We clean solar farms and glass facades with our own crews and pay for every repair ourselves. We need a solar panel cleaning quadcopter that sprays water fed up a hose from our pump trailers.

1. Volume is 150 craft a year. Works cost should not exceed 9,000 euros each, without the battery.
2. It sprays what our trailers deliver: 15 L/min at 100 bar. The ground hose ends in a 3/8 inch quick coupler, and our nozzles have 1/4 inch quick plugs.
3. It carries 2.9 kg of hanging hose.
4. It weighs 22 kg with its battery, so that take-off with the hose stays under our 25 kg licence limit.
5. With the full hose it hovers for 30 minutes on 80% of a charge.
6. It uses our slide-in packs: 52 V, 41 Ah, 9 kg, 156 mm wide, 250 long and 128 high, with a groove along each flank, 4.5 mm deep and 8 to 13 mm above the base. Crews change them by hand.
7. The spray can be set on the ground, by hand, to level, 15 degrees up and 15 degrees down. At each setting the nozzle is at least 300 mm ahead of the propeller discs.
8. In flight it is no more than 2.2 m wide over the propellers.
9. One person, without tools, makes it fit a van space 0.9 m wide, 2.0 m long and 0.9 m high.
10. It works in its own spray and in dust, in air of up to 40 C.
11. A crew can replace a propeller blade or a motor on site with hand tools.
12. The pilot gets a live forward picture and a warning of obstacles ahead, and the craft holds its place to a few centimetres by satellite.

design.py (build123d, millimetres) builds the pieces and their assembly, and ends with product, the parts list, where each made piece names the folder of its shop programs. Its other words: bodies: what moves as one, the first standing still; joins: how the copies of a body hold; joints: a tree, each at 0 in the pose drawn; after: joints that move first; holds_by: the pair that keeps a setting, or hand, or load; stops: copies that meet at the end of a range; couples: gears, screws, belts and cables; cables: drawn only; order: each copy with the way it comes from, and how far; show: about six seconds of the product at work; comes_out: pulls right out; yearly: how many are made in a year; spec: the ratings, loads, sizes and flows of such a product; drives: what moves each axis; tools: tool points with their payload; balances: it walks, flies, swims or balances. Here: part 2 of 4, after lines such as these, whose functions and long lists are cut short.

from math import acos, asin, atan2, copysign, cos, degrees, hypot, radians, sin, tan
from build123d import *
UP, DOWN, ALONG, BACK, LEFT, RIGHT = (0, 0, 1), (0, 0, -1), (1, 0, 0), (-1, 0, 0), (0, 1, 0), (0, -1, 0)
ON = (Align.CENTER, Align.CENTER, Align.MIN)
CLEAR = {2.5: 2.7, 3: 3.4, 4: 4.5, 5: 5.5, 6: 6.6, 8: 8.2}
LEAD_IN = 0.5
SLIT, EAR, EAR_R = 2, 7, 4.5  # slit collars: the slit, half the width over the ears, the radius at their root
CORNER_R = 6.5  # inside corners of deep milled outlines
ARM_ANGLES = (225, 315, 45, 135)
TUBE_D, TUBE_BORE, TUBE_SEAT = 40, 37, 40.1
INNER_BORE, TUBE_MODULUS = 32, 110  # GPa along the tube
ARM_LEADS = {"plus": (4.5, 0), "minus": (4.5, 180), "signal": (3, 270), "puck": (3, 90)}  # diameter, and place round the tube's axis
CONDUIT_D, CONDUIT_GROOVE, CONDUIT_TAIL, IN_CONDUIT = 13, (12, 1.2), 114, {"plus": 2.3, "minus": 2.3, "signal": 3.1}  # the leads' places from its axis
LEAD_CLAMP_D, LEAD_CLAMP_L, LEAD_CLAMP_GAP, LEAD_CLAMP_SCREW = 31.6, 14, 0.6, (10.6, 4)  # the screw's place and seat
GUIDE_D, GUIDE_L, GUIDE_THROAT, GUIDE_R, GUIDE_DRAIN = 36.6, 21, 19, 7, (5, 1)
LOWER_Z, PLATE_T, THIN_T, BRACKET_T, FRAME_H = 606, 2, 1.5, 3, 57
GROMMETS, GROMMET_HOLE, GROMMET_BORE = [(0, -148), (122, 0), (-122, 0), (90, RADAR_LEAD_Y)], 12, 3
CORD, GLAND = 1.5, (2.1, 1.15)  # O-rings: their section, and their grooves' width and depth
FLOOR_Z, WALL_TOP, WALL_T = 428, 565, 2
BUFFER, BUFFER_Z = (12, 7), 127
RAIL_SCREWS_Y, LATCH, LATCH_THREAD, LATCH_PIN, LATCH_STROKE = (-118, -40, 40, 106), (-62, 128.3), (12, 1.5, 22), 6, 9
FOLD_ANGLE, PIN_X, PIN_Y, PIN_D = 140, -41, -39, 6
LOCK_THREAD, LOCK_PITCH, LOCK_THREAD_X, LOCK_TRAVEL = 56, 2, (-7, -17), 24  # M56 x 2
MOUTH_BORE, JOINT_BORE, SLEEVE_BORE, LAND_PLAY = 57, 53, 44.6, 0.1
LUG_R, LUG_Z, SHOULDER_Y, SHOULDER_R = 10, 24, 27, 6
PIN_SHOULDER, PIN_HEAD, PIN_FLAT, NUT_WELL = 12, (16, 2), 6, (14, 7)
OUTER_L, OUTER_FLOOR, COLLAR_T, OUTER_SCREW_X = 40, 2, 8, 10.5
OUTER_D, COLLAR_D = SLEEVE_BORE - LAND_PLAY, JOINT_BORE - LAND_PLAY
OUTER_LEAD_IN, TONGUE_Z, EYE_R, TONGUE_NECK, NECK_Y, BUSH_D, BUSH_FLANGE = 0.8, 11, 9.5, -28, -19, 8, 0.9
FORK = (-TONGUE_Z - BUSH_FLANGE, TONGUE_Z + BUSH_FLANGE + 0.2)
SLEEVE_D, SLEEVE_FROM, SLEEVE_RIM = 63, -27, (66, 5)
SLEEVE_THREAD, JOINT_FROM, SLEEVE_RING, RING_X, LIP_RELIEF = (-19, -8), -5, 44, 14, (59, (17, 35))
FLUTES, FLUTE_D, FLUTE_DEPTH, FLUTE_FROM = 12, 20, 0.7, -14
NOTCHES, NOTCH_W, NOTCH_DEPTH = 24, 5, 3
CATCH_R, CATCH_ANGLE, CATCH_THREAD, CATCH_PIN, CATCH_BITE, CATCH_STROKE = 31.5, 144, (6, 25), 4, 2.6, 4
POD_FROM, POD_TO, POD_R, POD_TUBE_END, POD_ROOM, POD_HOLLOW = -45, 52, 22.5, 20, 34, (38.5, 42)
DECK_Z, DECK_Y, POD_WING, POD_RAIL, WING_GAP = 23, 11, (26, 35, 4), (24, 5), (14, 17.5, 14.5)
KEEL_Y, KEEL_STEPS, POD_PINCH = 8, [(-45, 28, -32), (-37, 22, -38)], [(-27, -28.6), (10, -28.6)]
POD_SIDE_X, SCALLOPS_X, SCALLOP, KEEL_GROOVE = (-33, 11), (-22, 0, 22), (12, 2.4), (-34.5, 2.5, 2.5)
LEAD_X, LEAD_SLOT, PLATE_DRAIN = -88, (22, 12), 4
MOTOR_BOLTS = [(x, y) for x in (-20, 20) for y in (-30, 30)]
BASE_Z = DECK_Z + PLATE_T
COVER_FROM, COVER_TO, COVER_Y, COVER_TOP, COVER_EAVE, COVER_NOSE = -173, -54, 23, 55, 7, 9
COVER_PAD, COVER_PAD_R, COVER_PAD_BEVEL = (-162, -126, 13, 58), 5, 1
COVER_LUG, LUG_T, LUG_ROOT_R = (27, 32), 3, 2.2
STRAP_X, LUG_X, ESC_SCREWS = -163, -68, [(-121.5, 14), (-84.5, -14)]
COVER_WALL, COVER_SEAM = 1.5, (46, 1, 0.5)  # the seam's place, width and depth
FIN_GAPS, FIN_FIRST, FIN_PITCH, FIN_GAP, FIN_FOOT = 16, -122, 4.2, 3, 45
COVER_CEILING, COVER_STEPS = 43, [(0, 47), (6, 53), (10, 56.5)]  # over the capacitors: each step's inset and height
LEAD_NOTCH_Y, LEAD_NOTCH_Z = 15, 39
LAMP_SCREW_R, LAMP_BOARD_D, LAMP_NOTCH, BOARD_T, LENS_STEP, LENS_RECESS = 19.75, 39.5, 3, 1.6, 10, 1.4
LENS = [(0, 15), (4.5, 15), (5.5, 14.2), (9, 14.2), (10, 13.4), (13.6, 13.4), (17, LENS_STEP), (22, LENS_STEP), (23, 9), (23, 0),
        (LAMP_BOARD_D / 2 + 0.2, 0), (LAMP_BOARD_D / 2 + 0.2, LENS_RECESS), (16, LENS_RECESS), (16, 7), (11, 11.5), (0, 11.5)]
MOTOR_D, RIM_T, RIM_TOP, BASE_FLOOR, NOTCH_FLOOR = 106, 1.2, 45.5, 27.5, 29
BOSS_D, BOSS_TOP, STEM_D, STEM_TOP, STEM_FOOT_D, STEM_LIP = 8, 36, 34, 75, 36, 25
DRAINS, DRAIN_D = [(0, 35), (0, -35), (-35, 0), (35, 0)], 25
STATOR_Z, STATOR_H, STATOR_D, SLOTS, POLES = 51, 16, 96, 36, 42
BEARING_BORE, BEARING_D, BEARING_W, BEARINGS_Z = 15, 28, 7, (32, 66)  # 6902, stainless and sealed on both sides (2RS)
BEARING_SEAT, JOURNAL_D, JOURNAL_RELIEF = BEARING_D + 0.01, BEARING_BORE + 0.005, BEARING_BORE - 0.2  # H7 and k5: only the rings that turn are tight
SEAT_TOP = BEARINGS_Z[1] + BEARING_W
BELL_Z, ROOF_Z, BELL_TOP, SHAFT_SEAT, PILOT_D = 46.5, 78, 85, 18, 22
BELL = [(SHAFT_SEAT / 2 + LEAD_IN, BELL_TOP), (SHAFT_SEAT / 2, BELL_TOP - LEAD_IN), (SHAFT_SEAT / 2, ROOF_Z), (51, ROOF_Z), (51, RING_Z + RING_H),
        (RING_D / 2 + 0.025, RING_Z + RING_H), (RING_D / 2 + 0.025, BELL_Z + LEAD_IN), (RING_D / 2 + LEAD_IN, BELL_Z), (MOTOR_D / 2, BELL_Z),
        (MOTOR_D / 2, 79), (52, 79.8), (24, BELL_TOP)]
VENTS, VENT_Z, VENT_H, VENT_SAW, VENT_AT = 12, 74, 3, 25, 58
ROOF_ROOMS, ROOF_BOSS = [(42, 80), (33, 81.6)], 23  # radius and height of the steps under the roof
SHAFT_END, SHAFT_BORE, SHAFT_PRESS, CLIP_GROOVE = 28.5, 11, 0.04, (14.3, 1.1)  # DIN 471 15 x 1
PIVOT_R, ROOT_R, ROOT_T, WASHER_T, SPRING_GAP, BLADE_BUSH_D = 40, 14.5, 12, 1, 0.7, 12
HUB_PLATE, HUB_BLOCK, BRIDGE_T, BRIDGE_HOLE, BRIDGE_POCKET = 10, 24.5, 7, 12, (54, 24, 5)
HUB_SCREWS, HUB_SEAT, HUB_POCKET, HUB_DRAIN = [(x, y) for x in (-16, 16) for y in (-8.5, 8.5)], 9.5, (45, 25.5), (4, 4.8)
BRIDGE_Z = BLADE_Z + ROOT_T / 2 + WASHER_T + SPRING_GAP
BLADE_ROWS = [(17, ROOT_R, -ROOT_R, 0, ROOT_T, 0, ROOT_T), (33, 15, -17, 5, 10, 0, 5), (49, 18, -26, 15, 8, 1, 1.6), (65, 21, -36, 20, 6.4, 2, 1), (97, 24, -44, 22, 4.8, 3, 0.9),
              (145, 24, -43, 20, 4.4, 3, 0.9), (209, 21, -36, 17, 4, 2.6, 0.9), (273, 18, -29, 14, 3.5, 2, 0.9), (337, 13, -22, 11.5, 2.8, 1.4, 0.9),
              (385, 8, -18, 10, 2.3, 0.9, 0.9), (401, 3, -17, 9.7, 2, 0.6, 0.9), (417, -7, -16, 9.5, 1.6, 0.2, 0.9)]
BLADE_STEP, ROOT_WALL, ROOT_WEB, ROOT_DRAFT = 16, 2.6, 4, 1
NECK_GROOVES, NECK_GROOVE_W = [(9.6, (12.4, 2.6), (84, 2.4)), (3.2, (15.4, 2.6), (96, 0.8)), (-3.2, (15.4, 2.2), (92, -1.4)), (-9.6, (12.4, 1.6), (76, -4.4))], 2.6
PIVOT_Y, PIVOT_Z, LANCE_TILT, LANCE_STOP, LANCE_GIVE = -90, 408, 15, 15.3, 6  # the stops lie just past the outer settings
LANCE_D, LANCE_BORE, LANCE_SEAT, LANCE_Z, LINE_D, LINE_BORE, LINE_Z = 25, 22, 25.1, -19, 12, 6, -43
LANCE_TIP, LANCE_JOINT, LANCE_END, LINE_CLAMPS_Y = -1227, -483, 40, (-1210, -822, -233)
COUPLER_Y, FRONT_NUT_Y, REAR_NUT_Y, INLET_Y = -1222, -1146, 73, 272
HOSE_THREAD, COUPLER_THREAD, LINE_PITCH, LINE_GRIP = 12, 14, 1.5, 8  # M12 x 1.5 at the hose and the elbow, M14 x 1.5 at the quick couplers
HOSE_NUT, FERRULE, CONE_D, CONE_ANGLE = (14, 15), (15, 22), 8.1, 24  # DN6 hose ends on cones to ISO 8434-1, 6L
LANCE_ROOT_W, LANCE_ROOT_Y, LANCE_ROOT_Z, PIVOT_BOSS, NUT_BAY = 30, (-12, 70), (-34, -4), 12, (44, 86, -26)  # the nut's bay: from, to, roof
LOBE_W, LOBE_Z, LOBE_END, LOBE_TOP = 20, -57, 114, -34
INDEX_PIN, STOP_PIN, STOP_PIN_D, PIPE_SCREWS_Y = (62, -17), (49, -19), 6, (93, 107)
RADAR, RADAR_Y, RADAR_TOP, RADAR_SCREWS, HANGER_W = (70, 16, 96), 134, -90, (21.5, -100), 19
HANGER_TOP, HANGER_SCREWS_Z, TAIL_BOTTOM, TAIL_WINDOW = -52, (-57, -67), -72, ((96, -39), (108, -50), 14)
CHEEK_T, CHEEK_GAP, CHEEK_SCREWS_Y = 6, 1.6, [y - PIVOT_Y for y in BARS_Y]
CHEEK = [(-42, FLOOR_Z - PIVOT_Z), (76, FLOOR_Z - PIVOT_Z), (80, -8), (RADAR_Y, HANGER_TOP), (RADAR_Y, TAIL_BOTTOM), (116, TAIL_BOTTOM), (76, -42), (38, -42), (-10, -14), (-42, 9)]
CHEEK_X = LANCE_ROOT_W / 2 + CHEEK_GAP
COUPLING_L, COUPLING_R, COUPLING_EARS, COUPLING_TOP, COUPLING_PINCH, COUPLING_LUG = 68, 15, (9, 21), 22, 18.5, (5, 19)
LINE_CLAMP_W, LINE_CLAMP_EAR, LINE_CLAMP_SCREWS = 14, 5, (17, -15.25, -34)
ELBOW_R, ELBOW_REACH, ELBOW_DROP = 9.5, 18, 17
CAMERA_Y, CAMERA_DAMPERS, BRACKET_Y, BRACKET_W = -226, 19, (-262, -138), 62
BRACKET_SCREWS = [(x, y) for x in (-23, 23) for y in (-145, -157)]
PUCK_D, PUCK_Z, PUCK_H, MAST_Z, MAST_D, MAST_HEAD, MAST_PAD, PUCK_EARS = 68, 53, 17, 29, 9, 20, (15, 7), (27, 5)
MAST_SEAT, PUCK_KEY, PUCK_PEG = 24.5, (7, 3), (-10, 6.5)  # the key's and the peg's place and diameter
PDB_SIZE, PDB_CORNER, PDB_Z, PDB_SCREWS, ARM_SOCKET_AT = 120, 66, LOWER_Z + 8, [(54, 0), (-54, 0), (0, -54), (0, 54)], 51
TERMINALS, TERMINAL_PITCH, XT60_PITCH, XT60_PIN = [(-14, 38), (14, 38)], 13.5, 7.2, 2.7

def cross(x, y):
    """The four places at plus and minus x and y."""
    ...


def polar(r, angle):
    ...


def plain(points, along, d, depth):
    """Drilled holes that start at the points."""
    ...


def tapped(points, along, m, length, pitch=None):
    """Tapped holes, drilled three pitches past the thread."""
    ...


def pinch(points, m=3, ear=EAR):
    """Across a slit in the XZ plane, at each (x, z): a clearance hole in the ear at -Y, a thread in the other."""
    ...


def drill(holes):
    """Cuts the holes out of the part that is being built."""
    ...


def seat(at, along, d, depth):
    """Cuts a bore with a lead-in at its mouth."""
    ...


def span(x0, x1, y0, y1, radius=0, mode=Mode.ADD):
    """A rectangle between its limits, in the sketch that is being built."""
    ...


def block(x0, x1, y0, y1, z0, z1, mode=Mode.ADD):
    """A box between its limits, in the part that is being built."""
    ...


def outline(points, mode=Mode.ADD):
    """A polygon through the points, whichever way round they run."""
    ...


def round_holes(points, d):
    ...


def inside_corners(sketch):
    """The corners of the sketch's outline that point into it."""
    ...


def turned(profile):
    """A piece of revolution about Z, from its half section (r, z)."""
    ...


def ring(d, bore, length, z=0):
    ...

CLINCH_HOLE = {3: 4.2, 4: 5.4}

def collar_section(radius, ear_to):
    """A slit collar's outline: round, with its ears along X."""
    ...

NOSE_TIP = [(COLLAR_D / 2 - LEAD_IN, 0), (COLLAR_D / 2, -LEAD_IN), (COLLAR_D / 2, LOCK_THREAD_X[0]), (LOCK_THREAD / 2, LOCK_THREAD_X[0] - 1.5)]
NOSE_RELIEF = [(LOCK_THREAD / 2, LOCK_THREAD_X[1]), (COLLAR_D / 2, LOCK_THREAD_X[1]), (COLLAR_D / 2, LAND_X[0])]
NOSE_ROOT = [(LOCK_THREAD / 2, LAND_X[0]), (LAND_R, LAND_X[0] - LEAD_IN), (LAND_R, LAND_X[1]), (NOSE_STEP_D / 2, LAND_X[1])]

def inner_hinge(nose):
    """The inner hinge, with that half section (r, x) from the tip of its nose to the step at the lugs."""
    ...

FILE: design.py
def make_inner_hinge():
    """Tube socket, clevis, and the slotted nose that is the sleeve's spigot: a land at each end and M56 x 2 between them.
    A flat runs the thread out before it reaches the slot's edges. A step on the upper lug keeps the pin from turning."""
    return inner_hinge(NOSE_TIP + NOSE_RELIEF + NOSE_ROOT)


OUTER_BARREL = [(COLLAR_D / 2, 0), (COLLAR_D / 2, COLLAR_T), (OUTER_D / 2, COLLAR_T), (OUTER_D / 2, OUTER_L - OUTER_LEAD_IN), (OUTER_D / 2 - OUTER_LEAD_IN, OUTER_L)]
OUTER_SCREWS = [((OUTER_SCREW_X, 0, s * OUTER_D / 2), (0, 0, -s)) for s in (1, -1)]
OUTER_HOLES = [hole for at, along in OUTER_SCREWS for hole in tapped([at], along, 3, 7.5)]


def make_outer_hinge():
    """Tube socket and tongue. Its collar and the end of its tail are lands in the sleeve, whose lip pulls on the collar.
    The tongue's neck fills the nose's slot, so the thread can't spring inward; its heel meets the back of the clevis when the arm is folded."""
    pin, heel_way = Vector(PIN_X, PIN_Y), Vector(polar(1, FOLD_ANGLE - 90))
    heel = pin + Vector(polar(LUG_R, FOLD_ANGLE + 180))
    start, end = heel + heel_way * 3, heel + heel_way * ((TONGUE_NECK - heel.X) / heel_way.X)
    shoulder = Vector(PIN_X + 6, NECK_Y)
    touch = [pin + Vector(polar(EYE_R, degrees(atan2((p - pin).Y, (p - pin).X) + s * acos(EYE_R / (p - pin).length)))) for p, s in ((shoulder, 1), (start, -1))]
    with BuildPart() as hinge:
        with Locations(Plane.YZ.offset(TONGUE_NECK)):
            Cylinder(COLLAR_D / 2, -TONGUE_NECK, align=ON)
        block(TONGUE_NECK, 0, -COLLAR_D, NECK_Y, FORK[0] + 0.1, FORK[1] - 0.1, Mode.INTERSECT)
        with BuildSketch():
            with BuildLine():
                Polyline(touch[1], start, end, (TONGUE_NECK, shoulder.Y), shoulder, touch[0])
                ThreePointArc(touch[0], pin + Vector(polar(EYE_R, 220)), touch[1])
            make_face()
        extrude(amount=TONGUE_Z, both=True)
        with BuildSketch():
            outline([(0, 0), *[(x, r) for r, x in OUTER_BARREL], (OUTER_L, 0)])
        revolve(axis=Axis.X)
        seat((OUTER_L, 0, 0), BACK, TUBE_SEAT, OUTER_L - OUTER_FLOOR)
        drill(plain([(0, 0, 0)], ALONG, TUBE_BORE, OUTER_L) + plain([(PIN_X, PIN_Y, TONGUE_Z)], DOWN, BUSH_D, 2 * TONGUE_Z) + OUTER_HOLES)
    return hinge.part


RIM_END = SLEEVE_FROM + SLEEVE_RIM[1]
SLEEVE_SIDE = [(SLEEVE_RIM[0] / 2 - 0.3, SLEEVE_FROM), (SLEEVE_RIM[0] / 2, SLEEVE_FROM + 0.3), (SLEEVE_RIM[0] / 2, RIM_END), (SLEEVE_D / 2, RIM_END + 2), (SLEEVE_D / 2, OUTER_L - 4), (SLEEVE_D / 2 - 3, OUTER_L)]
SLEEVE_MOUTH = [(MOUTH_BORE / 2 + LEAD_IN, SLEEVE_FROM), (MOUTH_BORE / 2, SLEEVE_FROM + LEAD_IN), (MOUTH_BORE / 2, SLEEVE_THREAD[0]), (LOCK_THREAD / 2, SLEEVE_THREAD[0])]
SLEEVE_JOINT = [(JOINT_BORE / 2 + 0.4, JOINT_FROM), (JOINT_BORE / 2, JOINT_FROM + LEAD_IN), (JOINT_BORE / 2, COLLAR_T)]
RING_GROOVE = (OUTER_D / 2 + GLAND[1], (RING_X - GLAND[0] / 2, RING_X + GLAND[0] / 2))
FLUTE_AT = (SLEEVE_D + FLUTE_D) / 2 - FLUTE_DEPTH


def sleeve_blank():
    bore, room, (groove, (near, far)) = SLEEVE_BORE / 2, MOUTH_BORE / 2, RING_GROOVE
    relief, (start, end) = LIP_RELIEF[0] / 2, LIP_RELIEF[1]
    return turned([*SLEEVE_SIDE[::-1], *SLEEVE_MOUTH, (LOCK_THREAD / 2, SLEEVE_THREAD[1]), (room, SLEEVE_THREAD[1]), (room, JOINT_FROM), *SLEEVE_JOINT,
                   (bore, COLLAR_T), (bore, near), (groove, near), (groove, far), (bore, far), (bore, start), (relief, start), (relief, end), (bore, end), (bore, OUTER_L)])


def make_lock_sleeve():
    """A fluted union nut, M56 x 2, that is a socket for both halves: it sits on two lands of each, 21 and 33 apart, which carry the 40 N m
    of full thrust as a couple of 1.9 kN however hard it was tightened. Sleeve and nose are hard anodised and greased, so 8 N m by hand
    put 1.3 kN on the butt faces, which keeps them shut in hover. The catch stands in one of the notches in its mouth, and it can't turn back.
    Off its thread it rides on the outer hinge's tail, where the O-ring's 0.4 N m keeps it clear of the joint and of the carbon tube."""
    with BuildPart() as sleeve:
        add(sleeve_blank())
        with Locations((0, 0, FLUTE_FROM)), PolarLocations(FLUTE_AT, FLUTES):
            Cylinder(FLUTE_D / 2, OUTER_L - FLUTE_FROM, align=ON, mode=Mode.SUBTRACT)
        with Locations((0, 0, SLEEVE_FROM)), PolarLocations(CATCH_R, NOTCHES):
            Box(2 * NOTCH_W, NOTCH_W, NOTCH_DEPTH, align=ON, mode=Mode.SUBTRACT)
    return sleeve.part


def make_lead_clamp():
    """One of two like halves that shut on the conduit's end and on the leads behind it. Two cross screws hold them in the inner tube,
    so the fold pulls on no plug; none of it is shown"""
    (place, head), end = LEAD_CLAMP_SCREW, LEAD_CLAMP_L / 2
    with BuildPart() as clamp:
        with BuildSketch(Plane.YZ):
            Circle(LEAD_CLAMP_D / 2)
            for lead, radius in IN_CONDUIT.items():
                round_holes([polar(s * radius, ARM_LEADS[lead][1]) for s in (-1, 1)], ARM_LEADS[lead][0])
            span(-IN_CONDUIT["plus"], IN_CONDUIT["plus"], 0, IN_CONDUIT["plus"], mode=Mode.SUBTRACT)
        extrude(amount=end, both=True)
        with BuildSketch():  # the conduit's pocket, with a rib that lies in one of its grooves
            span(0, end, 0, CONDUIT_D / 2)
            span((end - CONDUIT_GROOVE[1]) / 2, (end + CONDUIT_GROOVE[1]) / 2, CONDUIT_GROOVE[0] / 2, CONDUIT_D, mode=Mode.SUBTRACT)
        revolve(axis=Axis.X, mode=Mode.SUBTRACT)
        split(bisect_by=Plane.XY.offset(LEAD_CLAMP_GAP / 2), keep=Keep.TOP)
        drill(plain([(0, place, 0)], UP, 3.2, head) + plain([(0, place, head)], UP, 6.2, LEAD_CLAMP_D) + plain([(0, -place, 0)], UP, 2.3, LEAD_CLAMP_D))
        drill(plain([(0, 0, LEAD_CLAMP_D / 2)], DOWN, CLEAR[3], 4.5))
    return clamp.part


def make_lead_guide():
    """Lines the outer hinge's mouth. The conduit slides through its rounded throat, which also passes the arm's plug; water runs off under it. None of it is shown"""
    with BuildPart() as guide:
        with BuildSketch() as section:
            span(-GUIDE_L / 2, GUIDE_L / 2, GUIDE_THROAT / 2, GUIDE_D / 2)
            fillet(section.vertices().group_by(Axis.Y)[0], GUIDE_R)
        revolve(axis=Axis.X)
        for s in (-1, 1):
            block(-GUIDE_L, GUIDE_L, -GUIDE_DRAIN[0] / 2, GUIDE_DRAIN[0] / 2, s * (GUIDE_D / 2 - GUIDE_DRAIN[1]), s * GUIDE_D, Mode.SUBTRACT)
            drill(plain([(0, 0, s * GUIDE_D / 2)], (0, 0, -s), CLEAR[3], 5))
    return guide.part


HINGE_SPRING = (12.5, 6.2, 0.7, 1, 0.8)  # DIN 2093 A 12.5: diameter, bore, thickness, free and fitted height
SPRING_Z = NUT_WELL[1] - LUG_Z
PIN_THREAD = (SPRING_Z + 1.5, -LUG_Z - 2)
HINGE_PIN = [(0, LUG_Z), (PIN_HEAD[0] / 2 - LEAD_IN, LUG_Z), (PIN_HEAD[0] / 2, LUG_Z - LEAD_IN), (PIN_HEAD[0] / 2, LUG_Z - PIN_HEAD[1]), (PIN_SHOULDER / 2, LUG_Z - PIN_HEAD[1]),
             (PIN_SHOULDER / 2, TONGUE_Z + BUSH_FLANGE + LEAD_IN), (PIN_SHOULDER / 2 - LEAD_IN, TONGUE_Z + BUSH_FLANGE), (PIN_D / 2 - 0.015, TONGUE_Z + BUSH_FLANGE),
             (PIN_D / 2 - 0.015, PIN_THREAD[0] + 1.5), (2.5, PIN_THREAD[0] + 1), (2.5, PIN_THREAD[1] + 0.6), (1.9, PIN_THREAD[1]), (0, PIN_THREAD[1])]


def make_hinge_pin():
    """Its shoulder passes the upper lug and presses the bushes' flanges with the disc spring's 600 N, which holds a folded arm with about 2 N m."""
    with BuildPart() as pin:
        add(turned(HINGE_PIN))
        block(-PIN_HEAD[0], PIN_HEAD[0], PIN_FLAT, PIN_HEAD[0], 0, LUG_Z, Mode.SUBTRACT)
    return pin.part


# Pod and speed controller; the arm runs along X

LAMP_SCREWS = cross(*polar(LAMP_SCREW_R, 45))
POD_SIDE_SCREWS = [((x, s * POD_RAIL[0], 0), (0, -s, 0)) for s in (1, -1) for x in POD_SIDE_X]
LAMP_HOLES = tapped([(POD_TO, y, z) for y, z in LAMP_SCREWS], BACK, 2.5, 7)
POD_HOLES = (plain([(x, y, DECK_Z) for x, y in MOTOR_BOLTS], DOWN, CLEAR[4], POD_WING[2] + 1)
             + pinch(POD_PINCH, 4, KEEL_Y) + [hole for at, along in POD_SIDE_SCREWS for hole in tapped([at], along, 4, 6)])
POD_SCALLOPS = [hole for s in (1, -1) for hole in plain([(x, s * POD_RAIL[0], 0) for x in SCALLOPS_X], (0, -s, 0), *SCALLOP)]


def make_pod():
    """A slit barrel that pinches the tube, with four wings for the motor, a finned keel and a seat for the lamp."""
    with BuildPart() as pod:
        for x0, x1, keel in [(POD_FROM, POD_TO, 0), *KEEL_STEPS]:
            with BuildSketch(Plane.YZ.offset(x0)) as section:
                with BuildLine():
                    flank = [(DECK_Y, DECK_Z), polar(POD_R, 46), polar(POD_R, 32), (POD_RAIL[0], POD_RAIL[1]), (POD_RAIL[0], -POD_RAIL[1]), polar(POD_R, -32)]
                    Polyline((0, DECK_Z), *flank[:2])
                    RadiusArc(flank[1], flank[2], POD_R)
                    Polyline(*flank[2:])
                    RadiusArc(flank[-1], (0, -POD_R), POD_R)
                    mirror(about=Plane.YZ)
                make_face()
                if keel:
                    span(-KEEL_Y, KEEL_Y, keel, 0)
                    fillet([v for v in inside_corners(section) if abs(v.X) < KEEL_Y + 1], CORNER_R)
            extrude(amount=x1 - x0)
        with BuildSketch(Plane.YZ) as wings:
            rail, toward, under = Vector(POD_RAIL), Vector(flank[2]) - Vector(POD_RAIL), DECK_Z - POD_WING[2]
            half = [POD_RAIL, (rail.X + toward.X * (under - rail.Y) / toward.Y, under), (POD_WING[1], under), (POD_WING[1], DECK_Z)]
            outline(half + [(-y, z) for y, z in half[::-1]])
            fillet(inside_corners(wings), CORNER_R)
        extrude(amount=POD_WING[0], both=True)
        for s in (-1, 1):
            with BuildSketch(Plane.XY.offset(WING_GAP[2])):
                span(-WING_GAP[0], WING_GAP[0], s * WING_GAP[1], s * 2 * POD_WING[1], CORNER_R)
            extrude(amount=DECK_Z, mode=Mode.SUBTRACT)
            with BuildSketch(Plane.XZ.offset(s * KEEL_Y)):
                span(POD_FROM, POD_TO, KEEL_GROOVE[0] - KEEL_GROOVE[1] / 2, KEEL_GROOVE[0] + KEEL_GROOVE[1] / 2)
            extrude(amount=KEEL_GROOVE[2], both=True, mode=Mode.SUBTRACT)
        seat((POD_FROM, 0, 0), ALONG, TUBE_SEAT, POD_TUBE_END - POD_FROM)
        drill(plain([(POD_TO, 0, 0)], BACK, POD_ROOM, POD_TO) + plain([(POD_FROM, 0, 0)], ALONG, POD_HOLLOW[0], POD_HOLLOW[1] - POD_FROM))
        block(POD_FROM, POD_TO, -SLIT / 2, SLIT / 2, KEEL_STEPS[1][2], 0, Mode.SUBTRACT)
        drill(LAMP_HOLES + POD_HOLES + POD_SCALLOPS)
    return pod.part


def cover_foot():
    """The controller cover's plan with its four lugs."""
    with BuildSketch() as plan:
        span(COVER_FROM, COVER_TO, -COVER_Y, COVER_Y, 2)
        with Locations((STRAP_X, 0), (LUG_X, 0)):
            SlotOverall(2 * COVER_LUG[1], 2 * (COVER_LUG[1] - COVER_LUG[0]), rotation=90)
        fillet(inside_corners(plan), LUG_ROOT_R)
    return plan.sketch


STRAP_SCREWS = [(STRAP_X, s * COVER_LUG[0]) for s in (-1, 1)]
LUG_SCREWS = [(LUG_X, s * COVER_LUG[0]) for s in (-1, 1)]


def make_pod_plate():
    """Carries the speed controller and shuts its cover; the slot under the motor drains the bearing cover."""
    with BuildPart() as plate:
        with BuildSketch():
            add(cover_foot())
            span(COVER_TO - 5, POD_TO - 6, -COVER_Y, COVER_Y, 2)
            span(-POD_WING[0], POD_WING[0], -POD_WING[1], POD_WING[1], 4)
            round_holes(MOTOR_BOLTS, CLEAR[4])
            round_holes(STRAP_SCREWS, CLEAR[3])
            round_holes(ESC_SCREWS + LUG_SCREWS, CLINCH_HOLE[3])
            round_holes([DRAINS[2], DRAINS[3]], DRAIN_D - 7)
            with Locations((LEAD_X, 0)):
                SlotOverall(*LEAD_SLOT, mode=Mode.SUBTRACT)
            SlotCenterPoint((0, POD_WING[1] / 2), (0, 0), PLATE_DRAIN, mode=Mode.SUBTRACT)
            with Locations(*DRAINS[:2]):
                Circle(DRAIN_D / 2, mode=Mode.SUBTRACT)
        extrude(amount=PLATE_T)
    return plate.part


COVER_HOLES = plain([(x, y, BASE_Z) for x, y in STRAP_SCREWS + LUG_SCREWS], UP, CLEAR[3], LUG_T + 1)
FIN_GAPS_X = [FIN_FIRST + k * FIN_PITCH for k in range(FIN_GAPS)]


def make_controller_cover():
    """The speed controller's heat sink: its ceiling presses a gap pad on the heat spreader, and the downwash runs off sideways between its fins.
    With the pod plate it gives about 0.8 K/W: in air of 40 C the spreader reaches 56 C in hover, 69 C at 4 N m and 88 C at a held 2000 W."""
    eave, (seam_z, seam_w, seam_depth) = COVER_TOP - COVER_EAVE, COVER_SEAM
    rear, front, side = COVER_FROM + COVER_WALL, COVER_TO - COVER_WALL, COVER_Y - COVER_WALL
    with BuildPart() as cover:
        with BuildSketch(Plane.XY.offset(BASE_Z)):
            span(COVER_FROM, COVER_TO, -COVER_Y, COVER_Y, 2)
        extrude(amount=COVER_TOP - BASE_Z)
        with BuildSketch(Plane.XZ):
            outline([(COVER_FROM, BASE_Z), (COVER_TO, BASE_Z), (COVER_TO, COVER_TOP - COVER_NOSE), (COVER_TO - COVER_NOSE, COVER_TOP), (COVER_FROM + COVER_EAVE, COVER_TOP), (COVER_FROM, eave)])
        extrude(amount=COVER_Y, both=True, mode=Mode.INTERSECT)
        with BuildSketch(Plane.YZ):
            half = [(COVER_Y, BASE_Z), (COVER_Y, eave), (COVER_Y - COVER_EAVE, COVER_TOP)]
            outline(half + [(-y, z) for y, z in half[::-1]])
            for s in (-1, 1):
                span(s * COVER_Y, s * (COVER_Y - seam_depth), seam_z, seam_z + seam_w, mode=Mode.SUBTRACT)
        extrude(amount=COVER_FROM, mode=Mode.INTERSECT)
        with BuildSketch(Plane.XY.offset(COVER_TOP)):
            span(*COVER_PAD[:2], -COVER_PAD[2], COVER_PAD[2], COVER_PAD_R)
        extrude(amount=COVER_PAD[3] - COVER_TOP)
        chamfer(cover.edges().group_by(Axis.Z)[-1], COVER_PAD_BEVEL)
        extrude(Plane.XY.offset(BASE_Z) * cover_foot(), amount=LUG_T)
        with Locations(*[(x, 0, FIN_FOOT) for x in FIN_GAPS_X]):
            Box(FIN_GAP, 2 * COVER_Y, COVER_TOP - FIN_FOOT, align=ON, mode=Mode.SUBTRACT)
        with BuildSketch(Plane.XY.offset(BASE_Z)):
            span(rear, front, -side, side, CORNER_R)
        extrude(amount=COVER_CEILING - BASE_Z, mode=Mode.SUBTRACT)
        for inset, top in COVER_STEPS:
            with BuildSketch(Plane.XY.offset(COVER_CEILING)):
                span(rear + inset + COVER_WALL * bool(inset), COVER_PAD[1] - COVER_WALL * bool(inset), inset - side, side - inset, CORNER_R)
            extrude(amount=top - COVER_CEILING, mode=Mode.SUBTRACT)
        block(front - CORNER_R, COVER_TO, -LEAD_NOTCH_Y, LEAD_NOTCH_Y, BASE_Z, LEAD_NOTCH_Z, Mode.SUBTRACT)
        drill(COVER_HOLES)
    return cover.part


def make_controller_strap():
    """Props the pod plate's inner end on the tube."""
    with BuildPart() as strap:
        with BuildSketch(Plane.YZ):
            outline([(-COVER_LUG[1], DECK_Z), (-COVER_LUG[1], 11), (-19, -12), (19, -12), (COVER_LUG[1], 11), (COVER_LUG[1], DECK_Z)])
            for s in (-1, 1):
                outline([(s * 21, 11), (s * 27.5, 11), (s * 21, -2)], Mode.SUBTRACT)
                outline([(s * 10, 20.5), (s * 23, 20.5), (s * 23, 13), (s * 16, 13)], Mode.SUBTRACT)
            Circle(POD_R)
            Circle(TUBE_D / 2 + 0.25, mode=Mode.SUBTRACT)
        extrude(amount=7, both=True)
        drill(plain([(0, y, DECK_Z) for _, y in STRAP_SCREWS], DOWN, 2.3, 9))
    return strap.part


LENS_HOLES = plain([(x, y, LENS_STEP) for x, y in LAMP_SCREWS], DOWN, CLEAR[2.5], LENS_STEP + 1)


def make_lamp_lens():
    with BuildPart() as lens:
        add(turned(LENS))
        drill(LENS_HOLES)
    return lens.part


def make_lamp_board():
    """The lens' screws pass its notches and keep it from turning."""
    with BuildPart() as board:
        with BuildSketch():
            Circle(LAMP_BOARD_D / 2)
            round_holes(LAMP_SCREWS, LAMP_NOTCH)
        extrude(amount=BOARD_T)
    return board.part


# Motor

BASE_HOLES = tapped([(x, y, BASE_Z) for x, y in MOTOR_BOLTS], UP, 4, BOSS_TOP - BASE_Z + 1.5)


def make_motor_base():
    """A drained cup with a stem for the stator; both bearings lie in one bore, under a lip that takes the lift."""
    with BuildPart() as base:
        with BuildSketch(Plane.XZ):
            outline([(0, BASE_Z), (MOTOR_D / 2, BASE_Z), (MOTOR_D / 2, RIM_TOP), (MOTOR_D / 2 - RIM_T, RIM_TOP), (MOTOR_D / 2 - RIM_T, BASE_FLOOR), (STEM_FOOT_D / 2, BASE_FLOOR),
                     (STEM_FOOT_D / 2, STATOR_Z), (STEM_D / 2 - 0.02, STATOR_Z), (STEM_D / 2 - 0.02, STEM_TOP - 1), (STEM_D / 2 - 0.6, STEM_TOP), (0, STEM_TOP)])
        revolve(axis=Axis.Z)
        with Locations(*[(x, y, BASE_Z) for x, y in MOTOR_BOLTS]):
            Cylinder(BOSS_D / 2, BOSS_TOP - BASE_Z, align=ON)
        block(-MOTOR_D, 10 - MOTOR_D / 2, -LEAD_NOTCH_Y, LEAD_NOTCH_Y, NOTCH_FLOOR, RIM_TOP, Mode.SUBTRACT)
        seat((0, 0, BASE_Z), UP, BEARING_SEAT, SEAT_TOP - BASE_Z)
        drill(plain([(0, 0, STEM_TOP)], DOWN, STEM_LIP, 5) + plain([(x, y, BASE_Z) for x, y in DRAINS], UP, DRAIN_D, BASE_FLOOR - BASE_Z) + BASE_HOLES)
    return base.part


RELIEF_Z = (BEARINGS_Z[0] + BEARING_W + 1, BEARINGS_Z[1] - 1)

BELL_HOLES = tapped([(x, y, BELL_TOP) for x, y in HUB_SCREWS], DOWN, 4, BELL_TOP - ROOF_Z + 1.5)


def make_motor_bell():
    """Of 6061, which doesn't crack when wet under the 90 MPa that the pressed shaft leaves round its bore.
    With its shaft and magnets it is balanced to G 6.3, by epoxy putty in the steps under its roof."""
    with BuildPart() as bell:
        add(turned(BELL))
        for radius, top in ROOF_ROOMS:
            with BuildSketch(Plane.XY.offset(ROOF_Z)):
                Circle(radius)
                Circle(ROOF_BOSS, mode=Mode.SUBTRACT)
            extrude(amount=top - ROOF_Z, mode=Mode.SUBTRACT)
        with Locations((0, 0, VENT_Z)), PolarLocations(VENT_AT, VENTS):
            Cylinder(VENT_SAW / 2, VENT_H, align=ON, mode=Mode.SUBTRACT)
        drill(BELL_HOLES)
    return bell.part


def shaft_profile(stock=0):
    """The rotor shaft's half section, with that much left on its ground seats. It is bored from below and closed on top."""
    journal, press, groove = JOURNAL_D / 2 + stock, (SHAFT_SEAT + SHAFT_PRESS) / 2 + stock, BEARINGS_Z[0] - CLIP_GROOVE[1]
    relief = [(journal, RELIEF_Z[0]), (JOURNAL_RELIEF / 2, RELIEF_Z[0]), (JOURNAL_RELIEF / 2, RELIEF_Z[1]), (journal, RELIEF_Z[1])]
    shoulder = [(press, BELL_TOP - 0.4), (press + 0.4, BELL_TOP)]
    return [(SHAFT_BORE / 2, SHAFT_END), (journal - LEAD_IN, SHAFT_END), (journal, SHAFT_END + LEAD_IN), (journal, groove), (CLIP_GROOVE[0] / 2, groove), (CLIP_GROOVE[0] / 2, BEARINGS_Z[0]),
            (journal, BEARINGS_Z[0]), *relief, (journal, SEAT_TOP), (press - 0.3, SEAT_TOP), (press, SEAT_TOP + 1), *shoulder, (PILOT_D / 2 - 0.025, BELL_TOP),
            (PILOT_D / 2 - 0.025, BELL_TOP + 2.5), (PILOT_D / 2 - LEAD_IN, BELL_TOP + 3), (0, BELL_TOP + 3), (0, BELL_TOP + 1), (SHAFT_BORE / 2, BELL_TOP - 1)]


def make_rotor_shaft():
    return turned(shaft_profile())


SPACER_D, SPACER_L, COVER_H = BEARING_D - 0.1, BEARINGS_Z[1] - BEARINGS_Z[0] - BEARING_W, BEARINGS_Z[0] - BASE_Z
BEARING_COVER = [(PLATE_DRAIN, 0), (SPACER_D / 2, 0), (SPACER_D / 2, COVER_H - LEAD_IN), (SPACER_D / 2 - LEAD_IN, COVER_H), (STEM_LIP / 2, COVER_H), (STEM_LIP / 2, 1.5), (PLATE_DRAIN, 1.5)]
INNER_SPACER = [(BEARING_BORE / 2 + 0.1, 0), (SHAFT_SEAT / 2, 0), (SHAFT_SEAT / 2, SPACER_L - 6), (STEM_LIP / 2 - 0.3, SPACER_L - 6), (STEM_LIP / 2 - 0.3, SPACER_L - 4.5),
                (SHAFT_SEAT / 2, SPACER_L - 4.5), (SHAFT_SEAT / 2, SPACER_L), (BEARING_BORE / 2 + 0.1, SPACER_L)]


def make_inner_spacer():
    """Backs the upper bearing's inner ring while the shaft is pressed in; its flange keeps it on the axis until then."""
    return turned(INNER_SPACER)


def make_bearing_spacer():
    return ring(SPACER_D, STEM_LIP, SPACER_L)


def make_bearing_cover():
    """Open in its floor, so no water stands under the bearing."""
    return turned(BEARING_COVER)


# Propeller

HUB_TOP = BRIDGE_Z - BELL_TOP
HUB_THREADS = tapped([(s * PIVOT_R, 0, HUB_PLATE) for s in (-1, 1)], DOWN, 8, HUB_PLATE + 2.5)
HUB_DRAINS = plain([(0, ROOT_R, HUB_DRAIN[1])], RIGHT, HUB_DRAIN[0], 2 * ROOT_R + 1)
HUB_HOLES = plain([(x, y, HUB_SEAT) for x, y in HUB_SCREWS], DOWN, CLEAR[4], HUB_SEAT + 0.5)


def make_hub():
    """What comes in by the bridge's hole runs off the closed shaft through the cross drain."""
    with BuildPart() as hub:
        with BuildSketch():
            SlotCenterToCenter(2 * PIVOT_R, 2 * ROOT_R)
        extrude(amount=HUB_PLATE)
        Box(2 * HUB_BLOCK, 2 * ROOT_R, HUB_TOP, align=ON)
        seat((0, 0, 0), UP, PILOT_D, HUB_TOP)
        with BuildSketch(Plane.XY.offset(HUB_SEAT)):
            RectangleRounded(*HUB_POCKET, CORNER_R)
        extrude(amount=HUB_TOP, mode=Mode.SUBTRACT)
        drill(HUB_THREADS + HUB_HOLES + HUB_DRAINS)
    return hub.part


BRIDGE_HOLES = plain([(s * PIVOT_R, 0, 0) for s in (-1, 1)], UP, CLEAR[8], BRIDGE_T + 0.5) + plain([(0, 0, 0)], UP, BRIDGE_HOLE, BRIDGE_T + 0.5)


def make_bridge():
    with BuildPart() as bridge:
        with BuildSketch():
            SlotCenterToCenter(2 * PIVOT_R, 2 * ROOT_R)
        extrude(amount=BRIDGE_T)
        chamfer(bridge.edges().group_by(Axis.Z)[-1], 1)
        with BuildSketch():
            RectangleRounded(*BRIDGE_POCKET[:2], CORNER_R)
        extrude(amount=BRIDGE_POCKET[2], mode=Mode.SUBTRACT)
        drill(BRIDGE_HOLES)
    return bridge.part


BLADE_BUSH_L, BLADE_BUSH_PLAY = ROOT_T + 2 * WASHER_T + SPRING_GAP, 0.2


def make_blade_bush():
    return ring(BLADE_BUSH_D - BLADE_BUSH_PLAY, CLEAR[8], BLADE_BUSH_L)


def blade_stations():
    """The blade's rows at even steps, each size on a smooth curve through the given ones."""
    slopes = [[(b[i] - a[i]) / (b[0] - a[0]) for i in range(len(a))] for a, b in zip(BLADE_ROWS, BLADE_ROWS[1:])]
    rates = [slopes[0], *([2 * p * q / (p + q) if p * q > 0 else 0 for p, q in zip(a, b)] for a, b in zip(slopes, slopes[1:])), slopes[-1]]
    for x in range(BLADE_ROWS[0][0], BLADE_ROWS[-1][0] + 1, BLADE_STEP):
        k = min(sum(row[0] <= x for row in BLADE_ROWS), len(BLADE_ROWS) - 1) - 1
        step = BLADE_ROWS[k + 1][0] - BLADE_ROWS[k][0]
        t = (x - BLADE_ROWS[k][0]) / step
        yield [(1 + 2 * t) * (1 - t) ** 2 * a + t * (1 - t) ** 2 * step * p + t * t * (3 - 2 * t) * b + t * t * (t - 1) * step * q for a, b, p, q in zip(BLADE_ROWS[k], BLADE_ROWS[k + 1], rates[k], rates[k + 1])]


def blade_line(row, side, hand, shares=(0, 0.05, 0.15, 0.3, 0.5, 0.75, 1)):
    """Points (y, z) from leading to trailing edge on the back (side 1) or the face (-1), which the edges' draft makes narrower."""
    _, lead, trail, pitch, thick, camber, edge = row
    inset = edge * tan(radians(ROOT_DRAFT)) * (side < 0)
    for u in shares:
        y, swell = lead - inset + (trail - lead + 2 * inset) * u, max(0, 2.36 * abs(u) ** 0.55 * (1 - u)) * 1.17
        yield hand * y, y * tan(radians(pitch)) + 4 * camber * u * (1 - u) + side * (edge + (thick - edge) * swell) / 2


def blade_root():
    """The root as a solid, drafted from its top, and the pockets that core it from above and below."""
    faces = [Plane((0, 0, s * ROOT_T / 2), x_dir=ALONG, z_dir=(0, 0, -s)) for s in (1, -1)]
    with BuildPart() as root:
        with BuildSketch(faces[0]):
            SlotCenterPoint((ROOT_R, 0), (0, 0), 2 * ROOT_R)
        extrude(amount=ROOT_T, taper=ROOT_DRAFT)
        split(bisect_by=Plane.YZ.offset(BLADE_ROWS[0][0]), keep=Keep.BOTTOM)
    with BuildPart() as pockets:
        with BuildSketch(*faces):
            Circle(ROOT_R - ROOT_WALL)
            Circle(BLADE_BUSH_D / 2 + ROOT_WALL, mode=Mode.SUBTRACT)
        extrude(amount=(ROOT_T - ROOT_WEB) / 2, taper=ROOT_DRAFT)
    return root.part, pockets.part


def neck_grooves(hand):
    """They core the thick neck from below. They lie along its stress, and run out where the aerofoil has thinned to a moulded wall."""
    grooves = []
    for y, (x0, z0), (x1, z1) in NECK_GROOVES:
        with BuildPart() as groove:
            with BuildSketch(Plane.XY.offset(-ROOT_T)):
                SlotCenterPoint(((x0 + x1) / 2, hand * y), (x0, hand * y), NECK_GROOVE_W)
            extrude(amount=1.5 * ROOT_T, taper=ROOT_DRAFT)
            split(bisect_by=Plane((x0, 0, z0), z_dir=(z0 - z1, 0, x1 - x0)), keep=Keep.BOTTOM)
        grooves.append(groove.part)
    return grooves


def blade(hand):
    """Blades are weighed on a moment scale and paired within 30 g mm; each pair is then balanced on its hub, by tape under the lighter blade.
    The root blends into the aerofoil without a step; its neck bears 17 MPa in hover and 26 at 2700 rpm."""
    (root, pockets), grooves = blade_root(), neck_grooves(hand)
    with BuildPart() as piece:
        add(root)
        for row in blade_stations():
            with BuildSketch(Plane.YZ.offset(row[0])):
                with BuildLine():
                    back, face = Spline(*blade_line(row, 1, hand)), Spline(*blade_line(row, -1, hand))
                    Line(back @ 0, face @ 0)
                    Line(back @ 1, face @ 1)
                make_face()
        loft()
        add([pockets, *grooves], mode=Mode.SUBTRACT)
        Cylinder(BLADE_BUSH_D / 2, ROOT_T, mode=Mode.SUBTRACT)
    return piece.part


def make_left_hand_blade():
    """Turns anticlockwise, seen from above."""
    return blade(1)


def make_right_hand_blade():
    """Turns clockwise, seen from above."""
    return blade(-1)


# Lance; it runs along Y

def swung(point, angle):
    return tuple(Vector(point).rotate(Axis.Z, angle))[:2]


INDEX_HOLES = [swung(INDEX_PIN, a) for a in (-LANCE_TILT, 0)]
CHEEK_HOLES = tapped([(CHEEK_T / 2, y, FLOOR_Z - PIVOT_Z) for y in CHEEK_SCREWS_Y], DOWN, 3, 7.5) + tapped([(CHEEK_T / 2, RADAR_Y, z) for z in HANGER_SCREWS_Z], RIGHT, 3, 10.5)
LANCE_PIN_HOLE = 6.1


def arc_slot(pin, start, end, width):
    """Cuts the way of one of the lance's pins between two angles out of the sketch that is being built."""
    with BuildLine(mode=Mode.PRIVATE) as way:
        ThreePointArc(*[swung(pin, a) for a in (start, (start + end) / 2, end)])
    SlotArc(way.wire(), width, mode=Mode.SUBTRACT)


def make_cheek():
    """The lowest setting is a short slot: a nozzle that meets the ground rides up against the pivot's friction, and the skids take the landing.
    Its tail carries the radar, which so stays level at every setting."""
    with BuildPart() as cheek:
        with BuildSketch(Plane.YZ) as plan:
            outline(CHEEK)
            fillet([v for v in plan.vertices() if v.Y < 10 and v.X < RADAR_Y - 1], 8)
            round_holes([(0, 0), *INDEX_HOLES], LANCE_PIN_HOLE)
            arc_slot(INDEX_PIN, LANCE_TILT - LANCE_GIVE, LANCE_TILT, LANCE_PIN_HOLE)
            arc_slot(STOP_PIN, 0.2 - LANCE_STOP, LANCE_STOP - 0.2, STOP_PIN_D + 0.4)
            round_holes([(29, -3)], 28)
            SlotCenterPoint(*TAIL_WINDOW, mode=Mode.SUBTRACT)
        extrude(amount=CHEEK_T)
        drill(CHEEK_HOLES)
    return cheek.part


LANCE_ROOT_HOLES = tapped([(LOBE_W / 2, y, LINE_Z) for y in PIPE_SCREWS_Y], BACK, 4, 6)
BOOM_ROOM = LANCE_ROOT_Y[1] - 3


def make_lance_root():
    """Holds the boom and the tail pipe, and swings between the cheeks; between the two it arches over the hose's nut, with room for a spanner."""
    (front, rear), (bottom, top), (bay_from, bay_to, roof) = LANCE_ROOT_Y, LANCE_ROOT_Z, NUT_BAY
    with BuildPart() as root:
        with BuildSketch(Plane.YZ) as side:
            outline([(front, bottom), (bay_from, bottom), (bay_from, roof), (bay_to, roof), (bay_to, LOBE_Z), (LOBE_END, LOBE_Z), (LOBE_END, LOBE_TOP), (rear + 4, top),
                     (2 * PIVOT_BOSS, top), (PIVOT_BOSS / 2, PIVOT_BOSS), (front, PIVOT_BOSS)])
            fillet(inside_corners(side) + side.vertices().group_by(Axis.Y)[-1], CORNER_R)
        extrude(amount=LANCE_ROOT_W / 2, both=True)
        for s in (-1, 1):
            block(s * LOBE_W / 2, s * LANCE_ROOT_W, rear, LOBE_END, LOBE_Z, 0, Mode.SUBTRACT)
        seat((0, front, LANCE_Z), LEFT, LANCE_SEAT, LANCE_END - front)
        drill(plain([(0, front, LANCE_Z)], LEFT, LANCE_BORE, BOOM_ROOM - front) + plain([(0, LOBE_END, LINE_Z)], RIGHT, LINE_D + 0.1, LOBE_END - bay_to + 2))
        drill(plain([(LANCE_ROOT_W / 2, y, z) for y, z in ((0, 0), INDEX_PIN)], BACK, LANCE_PIN_HOLE, LANCE_ROOT_W) + plain([(LANCE_ROOT_W / 2, *STOP_PIN)], BACK, STOP_PIN_D, LANCE_ROOT_W))
        drill(LANCE_ROOT_HOLES)
    return root.part


COUPLING_PINCHES = [(s * sum(COUPLING_EARS) / 2, COUPLING_PINCH) for s in (-1, 1)]
COUPLING_HOLES = pinch(COUPLING_PINCHES) + tapped([(0, -COUPLING_LUG[1], 0)], LEFT, 4, 9.5)


def make_lance_coupling():
    """Joins the two lengths of the boom, which run along X; the screw in its lug stands in a notch of each, and clocks them."""
    with BuildPart() as coupling:
        with Locations(Plane.YZ):
            Cylinder(COUPLING_R, COUPLING_L)
        extrude(Plane.YZ * Rot(0, 0, 90) * collar_section(COUPLING_R, COUPLING_TOP), amount=COUPLING_EARS[1], both=True)
        extrude(Plane.YZ * collar_section(COUPLING_R, -COUPLING_LUG[1]), amount=COUPLING_LUG[0], both=True)
        block(-COUPLING_EARS[0], COUPLING_EARS[0], -COUPLING_R, COUPLING_R, COUPLING_R + 1, COUPLING_TOP, Mode.SUBTRACT)
        for s in (-1, 1):
            seat((s * COUPLING_L / 2, 0, 0), (-s, 0, 0), LANCE_SEAT, COUPLING_L)
        block(-COUPLING_L, COUPLING_L, -SLIT / 2, SLIT / 2, 0, COUPLING_TOP, Mode.SUBTRACT)
        drill(COUPLING_HOLES)
    return coupling.part


def make_line_clamp():
    """One of two like halves that hang the water line under the boom."""
    drop = LINE_Z - LANCE_Z
    with BuildPart() as clamp:
        with BuildSketch(Plane.XZ):
            Circle(LANCE_D / 2 + 2.5)
            with Locations((0, drop)):
                Circle(LINE_D / 2 + 2.5)
            span(-LINE_CLAMP_EAR, LINE_CLAMP_EAR, LINE_CLAMP_SCREWS[-1] - 3.2, LINE_CLAMP_SCREWS[0] + 3.2, 1.5)
            span(-7, 7, drop, 0)
            round_holes([(0, 0)], LANCE_D)
            round_holes([(0, drop)], LINE_D)
            span(-LANCE_D, 0.3, -50, 50, mode=Mode.SUBTRACT)
        extrude(amount=LINE_CLAMP_W / 2, both=True)
        drill(plain([(0, 0, z) for z in LINE_CLAMP_SCREWS], ALONG, CLEAR[3], LINE_CLAMP_EAR))
        with BuildSketch(*[Plane((LINE_CLAMP_EAR, 0, z), z_dir=ALONG) for z in LINE_CLAMP_SCREWS]):  # pockets that hold the nuts
            RegularPolygon(2.9, 6, major_radius=False)
        extrude(amount=LANCE_D, mode=Mode.SUBTRACT)
    return clamp.part


TIP_PIPE_L, TAIL_PIPE_L = FRONT_NUT_Y - COUPLER_Y + 2 * LINE_GRIP, INLET_Y - ELBOW_REACH - REAR_NUT_Y + 2 * LINE_GRIP
CONE = [(CONE_D / 2, 0), (LINE_BORE / 2, (CONE_D - LINE_BORE) / 2 / tan(radians(CONE_ANGLE / 2)))]
PIPE_HEAD, PIPE_FLATS = LINE_GRIP + 2, (10, 8, 15)  # across the flats, their length, and their place from the hose's end


def pipe_end(m):
    """Half section of a pipe's threaded end."""
    return [(m / 2 - 1, 0), (m / 2, 1)]


def pipe(length, far_thread, flats=True):
    """The cone for the hose lies at z = 0; a thicker far end stands out as a head."""
    head = [(LINE_D / 2, length - PIPE_HEAD - 1), (far_thread / 2, length - PIPE_HEAD)] if far_thread > LINE_D else []
    with BuildPart() as piece:
        add(turned([*CONE[::-1], *pipe_end(HOSE_THREAD), *head, *[(r, length - z) for r, z in pipe_end(far_thread)[::-1]], (LINE_BORE / 2, length)]))
        for s in (-1, 1) * flats:
            block(s * PIPE_FLATS[0] / 2, s * LINE_D, -LINE_D, LINE_D, PIPE_FLATS[2], PIPE_FLATS[2] + PIPE_FLATS[1], Mode.SUBTRACT)
    return piece.part


def make_tip_pipe():
    """Two flats take a second spanner while the hose's nut is tightened."""
    return pipe(TIP_PIPE_L, COUPLER_THREAD)


def make_tail_pipe():
    return pipe(TAIL_PIPE_L, HOSE_THREAD, flats=False)


ELBOW_HOLES = [{**tapped([at], along, m, LINE_GRIP + 2.5, LINE_PITCH)[0], "depth": depth}
               for at, along, m, depth in (((0, 0, -ELBOW_DROP), UP, COUPLER_THREAD, ELBOW_DROP + 5.5), ((0, -ELBOW_REACH, 0), LEFT, HOSE_THREAD, ELBOW_REACH))]


def make_inlet_elbow():
    with BuildPart() as elbow:
        with BuildSketch(Plane.XY.offset(-ELBOW_DROP)):
            Circle(ELBOW_R)
            span(-ELBOW_R, ELBOW_R, -ELBOW_REACH, 0)
        extrude(amount=ELBOW_DROP + ELBOW_R)
        drill(ELBOW_HOLES)
    return elbow.part


HANGER_X, HANGER_BAR, HANGER_END = RADAR_SCREWS[0] + HANGER_W / 2, RADAR_SCREWS[1] + 8, RADAR_SCREWS[1] - 8
HANGER_SCREWS = [(s * (CHEEK_X + CHEEK_T / 2), z) for s in (-1, 1) for z in HANGER_SCREWS_Z]


def make_radar_hanger():
    """Two straps that hang from the cheeks' tails, joined behind the radar; the tail pipe swings between them."""
    with BuildPart() as hanger:
        with BuildSketch():
            span(-HANGER_X, HANGER_X, HANGER_END, HANGER_TOP, 3)
            span(HANGER_W - HANGER_X, HANGER_X - HANGER_W, HANGER_BAR, 0, 4, Mode.SUBTRACT)
            round_holes(HANGER_SCREWS + [(s * RADAR_SCREWS[0], RADAR_SCREWS[1]) for s in (-1, 1)], CLEAR[3])
        extrude(amount=BRACKET_T)
    return hanger.part


# Sensor mounts and the distribution board

CAMERA_POSTS = [(x, CAMERA_Y + y) for x, y in cross(CAMERA_DAMPERS, CAMERA_DAMPERS)]


def make_camera_bracket():
    with BuildPart() as bracket:
        with BuildSketch():
            span(-BRACKET_W / 2, BRACKET_W / 2, *BRACKET_Y, 3)
            span(-14, 14, GROMMETS[0][1] - 12, 0, 4, Mode.SUBTRACT)
            span(-13, 13, CAMERA_Y - 26, CAMERA_Y + 12, 4, Mode.SUBTRACT)
            span(-20, 20, CAMERA_Y + 27, CAMERA_Y + 52, 4, Mode.SUBTRACT)
            round_holes(BRACKET_SCREWS + CAMERA_POSTS, CLEAR[3])
        extrude(amount=BRACKET_T)
    return bracket.part


PUCK_SCREWS = [(0, s * PUCK_EARS[0]) for s in (-1, 1)]


def saddle(side):
    """The upper (1) or lower (-1) half of the collar round the arm, which runs along X."""
    with BuildPart() as half:
        with BuildSketch(Plane.YZ):
            Circle(POD_R + 0.5)
            span(-PUCK_EARS[0] - 4, PUCK_EARS[0] + 4, -PUCK_EARS[1], PUCK_EARS[1], 1)
            Circle(TUBE_D / 2, mode=Mode.SUBTRACT)
            span(-TUBE_D, TUBE_D, side * SLIT / 4, -side * TUBE_D, mode=Mode.SUBTRACT)
        extrude(amount=7, both=True)
        drill(plain([(x, y, PUCK_EARS[1]) for x, y in PUCK_SCREWS], DOWN, CLEAR[3], 2 * PUCK_EARS[1]))
    return half.part


def make_puck_clamp():
    return saddle(-1)


def make_puck_mast():
    """A hollow peg clocks it on the tube and leads the cable in; a key on its head sets the compass's heading."""
    upper = saddle(1)
    with BuildPart() as mast:
        add(upper)
        with BuildSketch(Plane.YZ):
            span(-MAST_PAD[1], MAST_PAD[1], 0, MAST_Z, 1.5)
            Circle(TUBE_D / 2, mode=Mode.SUBTRACT)
        extrude(amount=MAST_PAD[0], both=True)
        add(turned([(0, MAST_Z), (MAST_D / 2 + 2, MAST_Z), (MAST_D / 2, MAST_Z + 8), (MAST_D / 2, PUCK_Z - 9), (MAST_HEAD / 2, PUCK_Z - 1.5), (MAST_HEAD / 2, PUCK_Z), (0, PUCK_Z)]))
        with Locations((PUCK_KEY[0], 0, PUCK_Z)):
            Cone(PUCK_KEY[1] / 2 - 0.05, PUCK_KEY[1] / 2 - 0.3, PUCK_KEY[1], align=ON)
        with Locations((PUCK_PEG[0], 0, INNER_BORE / 2)):
            Cylinder(PUCK_PEG[1] / 2 - 0.1, MAST_Z - INNER_BORE / 2, align=ON)
        drill(plain([(0, 0, 0)], UP, 7.6, MAST_SEAT) + plain([(0, 0, 0)], UP, CLEAR[4], PUCK_Z) + plain([(PUCK_PEG[0], 0, 0)], UP, CLEAR[3], MAST_Z))
    return mast.part


PDB_CUT = round(PDB_CORNER * 2 ** 0.5 - PDB_SIZE / 2)
PDB_OUTLINE = [swung(p, a) for a in (0, 90, 180, 270) for p in ((PDB_SIZE / 2, PDB_CUT), (PDB_CUT, PDB_SIZE / 2))]


def make_distribution_board():
    with BuildPart() as board:
        with BuildSketch():
            outline(PDB_OUTLINE)
            round_holes(PDB_SCREWS, 3.2)
            round_holes([swung((ARM_SOCKET_AT, s * XT60_PITCH / 2), a) for a in ARM_ANGLES for s in (-1, 1)], XT60_PIN)
        extrude(amount=PLATE_T)
    return board.part


# Standard parts

def screw(m, length, head, socket):
    """A screw from its head's half section; its shank points down from z = 0."""
    top = head[-1][1]
    with BuildPart() as piece:
        add(turned([(0, -length), (0.38 * m, -length), (m / 2, 0.12 * m - length), (m / 2, 0), *head, (0, top)]))
        with BuildSketch(Plane.XY.offset(top)):
            RegularPolygon(socket / 2, 6, major_radius=False)
        extrude(amount=-0.55 * top, mode=Mode.SUBTRACT)
    return piece.part


def cap_screw(m, length):
    """ISO 4762"""
    d, key = {2.5: (4.5, 2), 3: (5.5, 2.5), 4: (7, 3), 6: (10, 5), 8: (13, 6)}[m]
    return screw(m, length, [(d / 2, 0), (d / 2, 0.9 * m), (0.45 * d, m)], key)


def button_screw(m, length):
    """ISO 7380"""
    return screw(m, length, [(0.95 * m, 0), (0.95 * m, 0.08 * m), (0.86 * m, 0.22 * m), (0.39 * m, 0.55 * m)], {3: 2, 4: 2.5}[m])


def set_screw(m, length):
    """ISO 4026; its top face lies at z = 0."""
    with BuildPart() as piece:
        add(turned([(0, -length), (m / 3, -length), (m / 2, m / 6 - length), (m / 2, 0), (0, 0)]))
        with BuildSketch():
            RegularPolygon(m / 4, 6, major_radius=False)
        extrude(amount=-2 * m / 3, mode=Mode.SUBTRACT)
    return piece.part


def nut(m, flats, high, collar=0):
    with BuildPart() as piece:
        with BuildSketch():
            RegularPolygon(flats / 2, 6, major_radius=False)
        extrude(amount=high)
        if collar:
            Cylinder(0.46 * flats, collar, align=ON)
        Cylinder(m / 2, high + collar, align=ON, mode=Mode.SUBTRACT)
    return piece.part


def clinch_nut(m):
    d, high = {3: (6.3, 1.5), 4: (7.9, 2)}[m]
    return turned([(m / 2, -0.9), (CLINCH_HOLE[m] / 2, -0.9), (CLINCH_HOLE[m] / 2, 0), (d / 2, 0), (d / 2, high), (m / 2, high)])


def make_circlip():
    with BuildPart() as clip:
        with BuildSketch():
            with Locations((-0.4, 0)):
                Circle(9)
            span(6, 10.6, -4, 4, 1.5)
            Circle(CLIP_GROOVE[0] / 2, mode=Mode.SUBTRACT)
            span(0, 12, -0.6, 0.6, mode=Mode.SUBTRACT)
        extrude(amount=1)
    return clip.part


def make_wave_washer():
    """Free it stands 1.9 high; it is drawn 0.15 into both faces that it presses."""
    thick, high, quarter = 0.3, SPRING_GAP + 0.3, 4.5
    wave = [(quarter * k, (SPRING_GAP - thick + (high - thick) * cos(radians(90 * k))) / 2) for k in range(-4, 5)]
    with BuildPart() as washer:
        with BuildSketch(Plane.XZ):
            with BuildLine():
                under, over = (Spline([(x, z + rise) for x, z in wave], tangents=[(1, 0), (1, 0)]) for rise in (0, thick))
                Line(under @ 0, over @ 0)
                Line(under @ 1, over @ 1)
            make_face()
        extrude(amount=ROOT_R, both=True)
        add(ring(24, 13, 2 * high, -high / 2), mode=Mode.INTERSECT)
    return washer.part


def disc_spring(d, bore, thick, free, fitted):
    """Drawn at its free height, that is, as far into the two faces that it presses as it is squeezed."""
    sunk = (fitted - free) / 2
    return turned([(d / 2, sunk), (d / 2, sunk + thick), (bore / 2, sunk + free), (bore / 2, sunk + free - thick)])


def make_hinge_bush():
    """Its flange is bevelled, and leads the tongue into the clevis."""
    return turned([(PIN_D / 2, -8), (BUSH_D / 2, -8), (BUSH_D / 2, 0), (PIN_SHOULDER / 2, 0), (PIN_SHOULDER / 2, BUSH_FLANGE - 0.3), (PIN_SHOULDER / 2 - 0.3, BUSH_FLANGE), (PIN_D / 2, BUSH_FLANGE)])


def make_battery_buffer():
    r, high = BUFFER[0] / 2, BUFFER[1]
    return turned([(1.5, 0), (r, 0), (r - 1, high), (0, high), (0, high - 2), (1.5, high - 2)])


LATCH_COLLAR = 6


def make_latch_body():
    """Its spring is left undrawn"""
    with BuildPart() as body:
        with BuildSketch():
            RegularPolygon(7, 6, major_radius=False)
        extrude(amount=-LATCH_COLLAR)
        Cylinder(LATCH_THREAD[0] / 2, LATCH_THREAD[2], align=ON)
        Cylinder(LATCH_PIN / 2 + 0.02, 3 * LATCH_THREAD[2], mode=Mode.SUBTRACT)
    return body.part


def make_latch_pin():
    """The pack's nose cams it down, and it springs up behind the pack."""
    r, tip, knob = LATCH_PIN / 2, LATCH_THREAD[2] + LATCH_STROKE, -LATCH_COLLAR
    return turned([(0, tip), (r - 1, tip), (r, tip - 1), (r, knob), (7, knob), (7, knob - 10), (12.5, knob - 13), (12.5, knob - 17), (9, knob - 20), (0, knob - 20)])


CATCH_COLLAR, CATCH_KNOB = (8, 4), (12, 10)


def make_catch_body():
    """It is clocked on thread locker so that its pin's bevel faces the tightening sleeve. Its spring and the pin's key are left undrawn"""
    with BuildPart() as body:
        with BuildSketch():
            RegularPolygon(CATCH_COLLAR[0] / 2, 6, major_radius=False)
        extrude(amount=-CATCH_COLLAR[1])
        Cylinder(CATCH_THREAD[0] / 2, CATCH_THREAD[1], align=ON)
        Cylinder(CATCH_PIN / 2 + 0.02, 3 * CATCH_THREAD[1], mode=Mode.SUBTRACT)
    return body.part
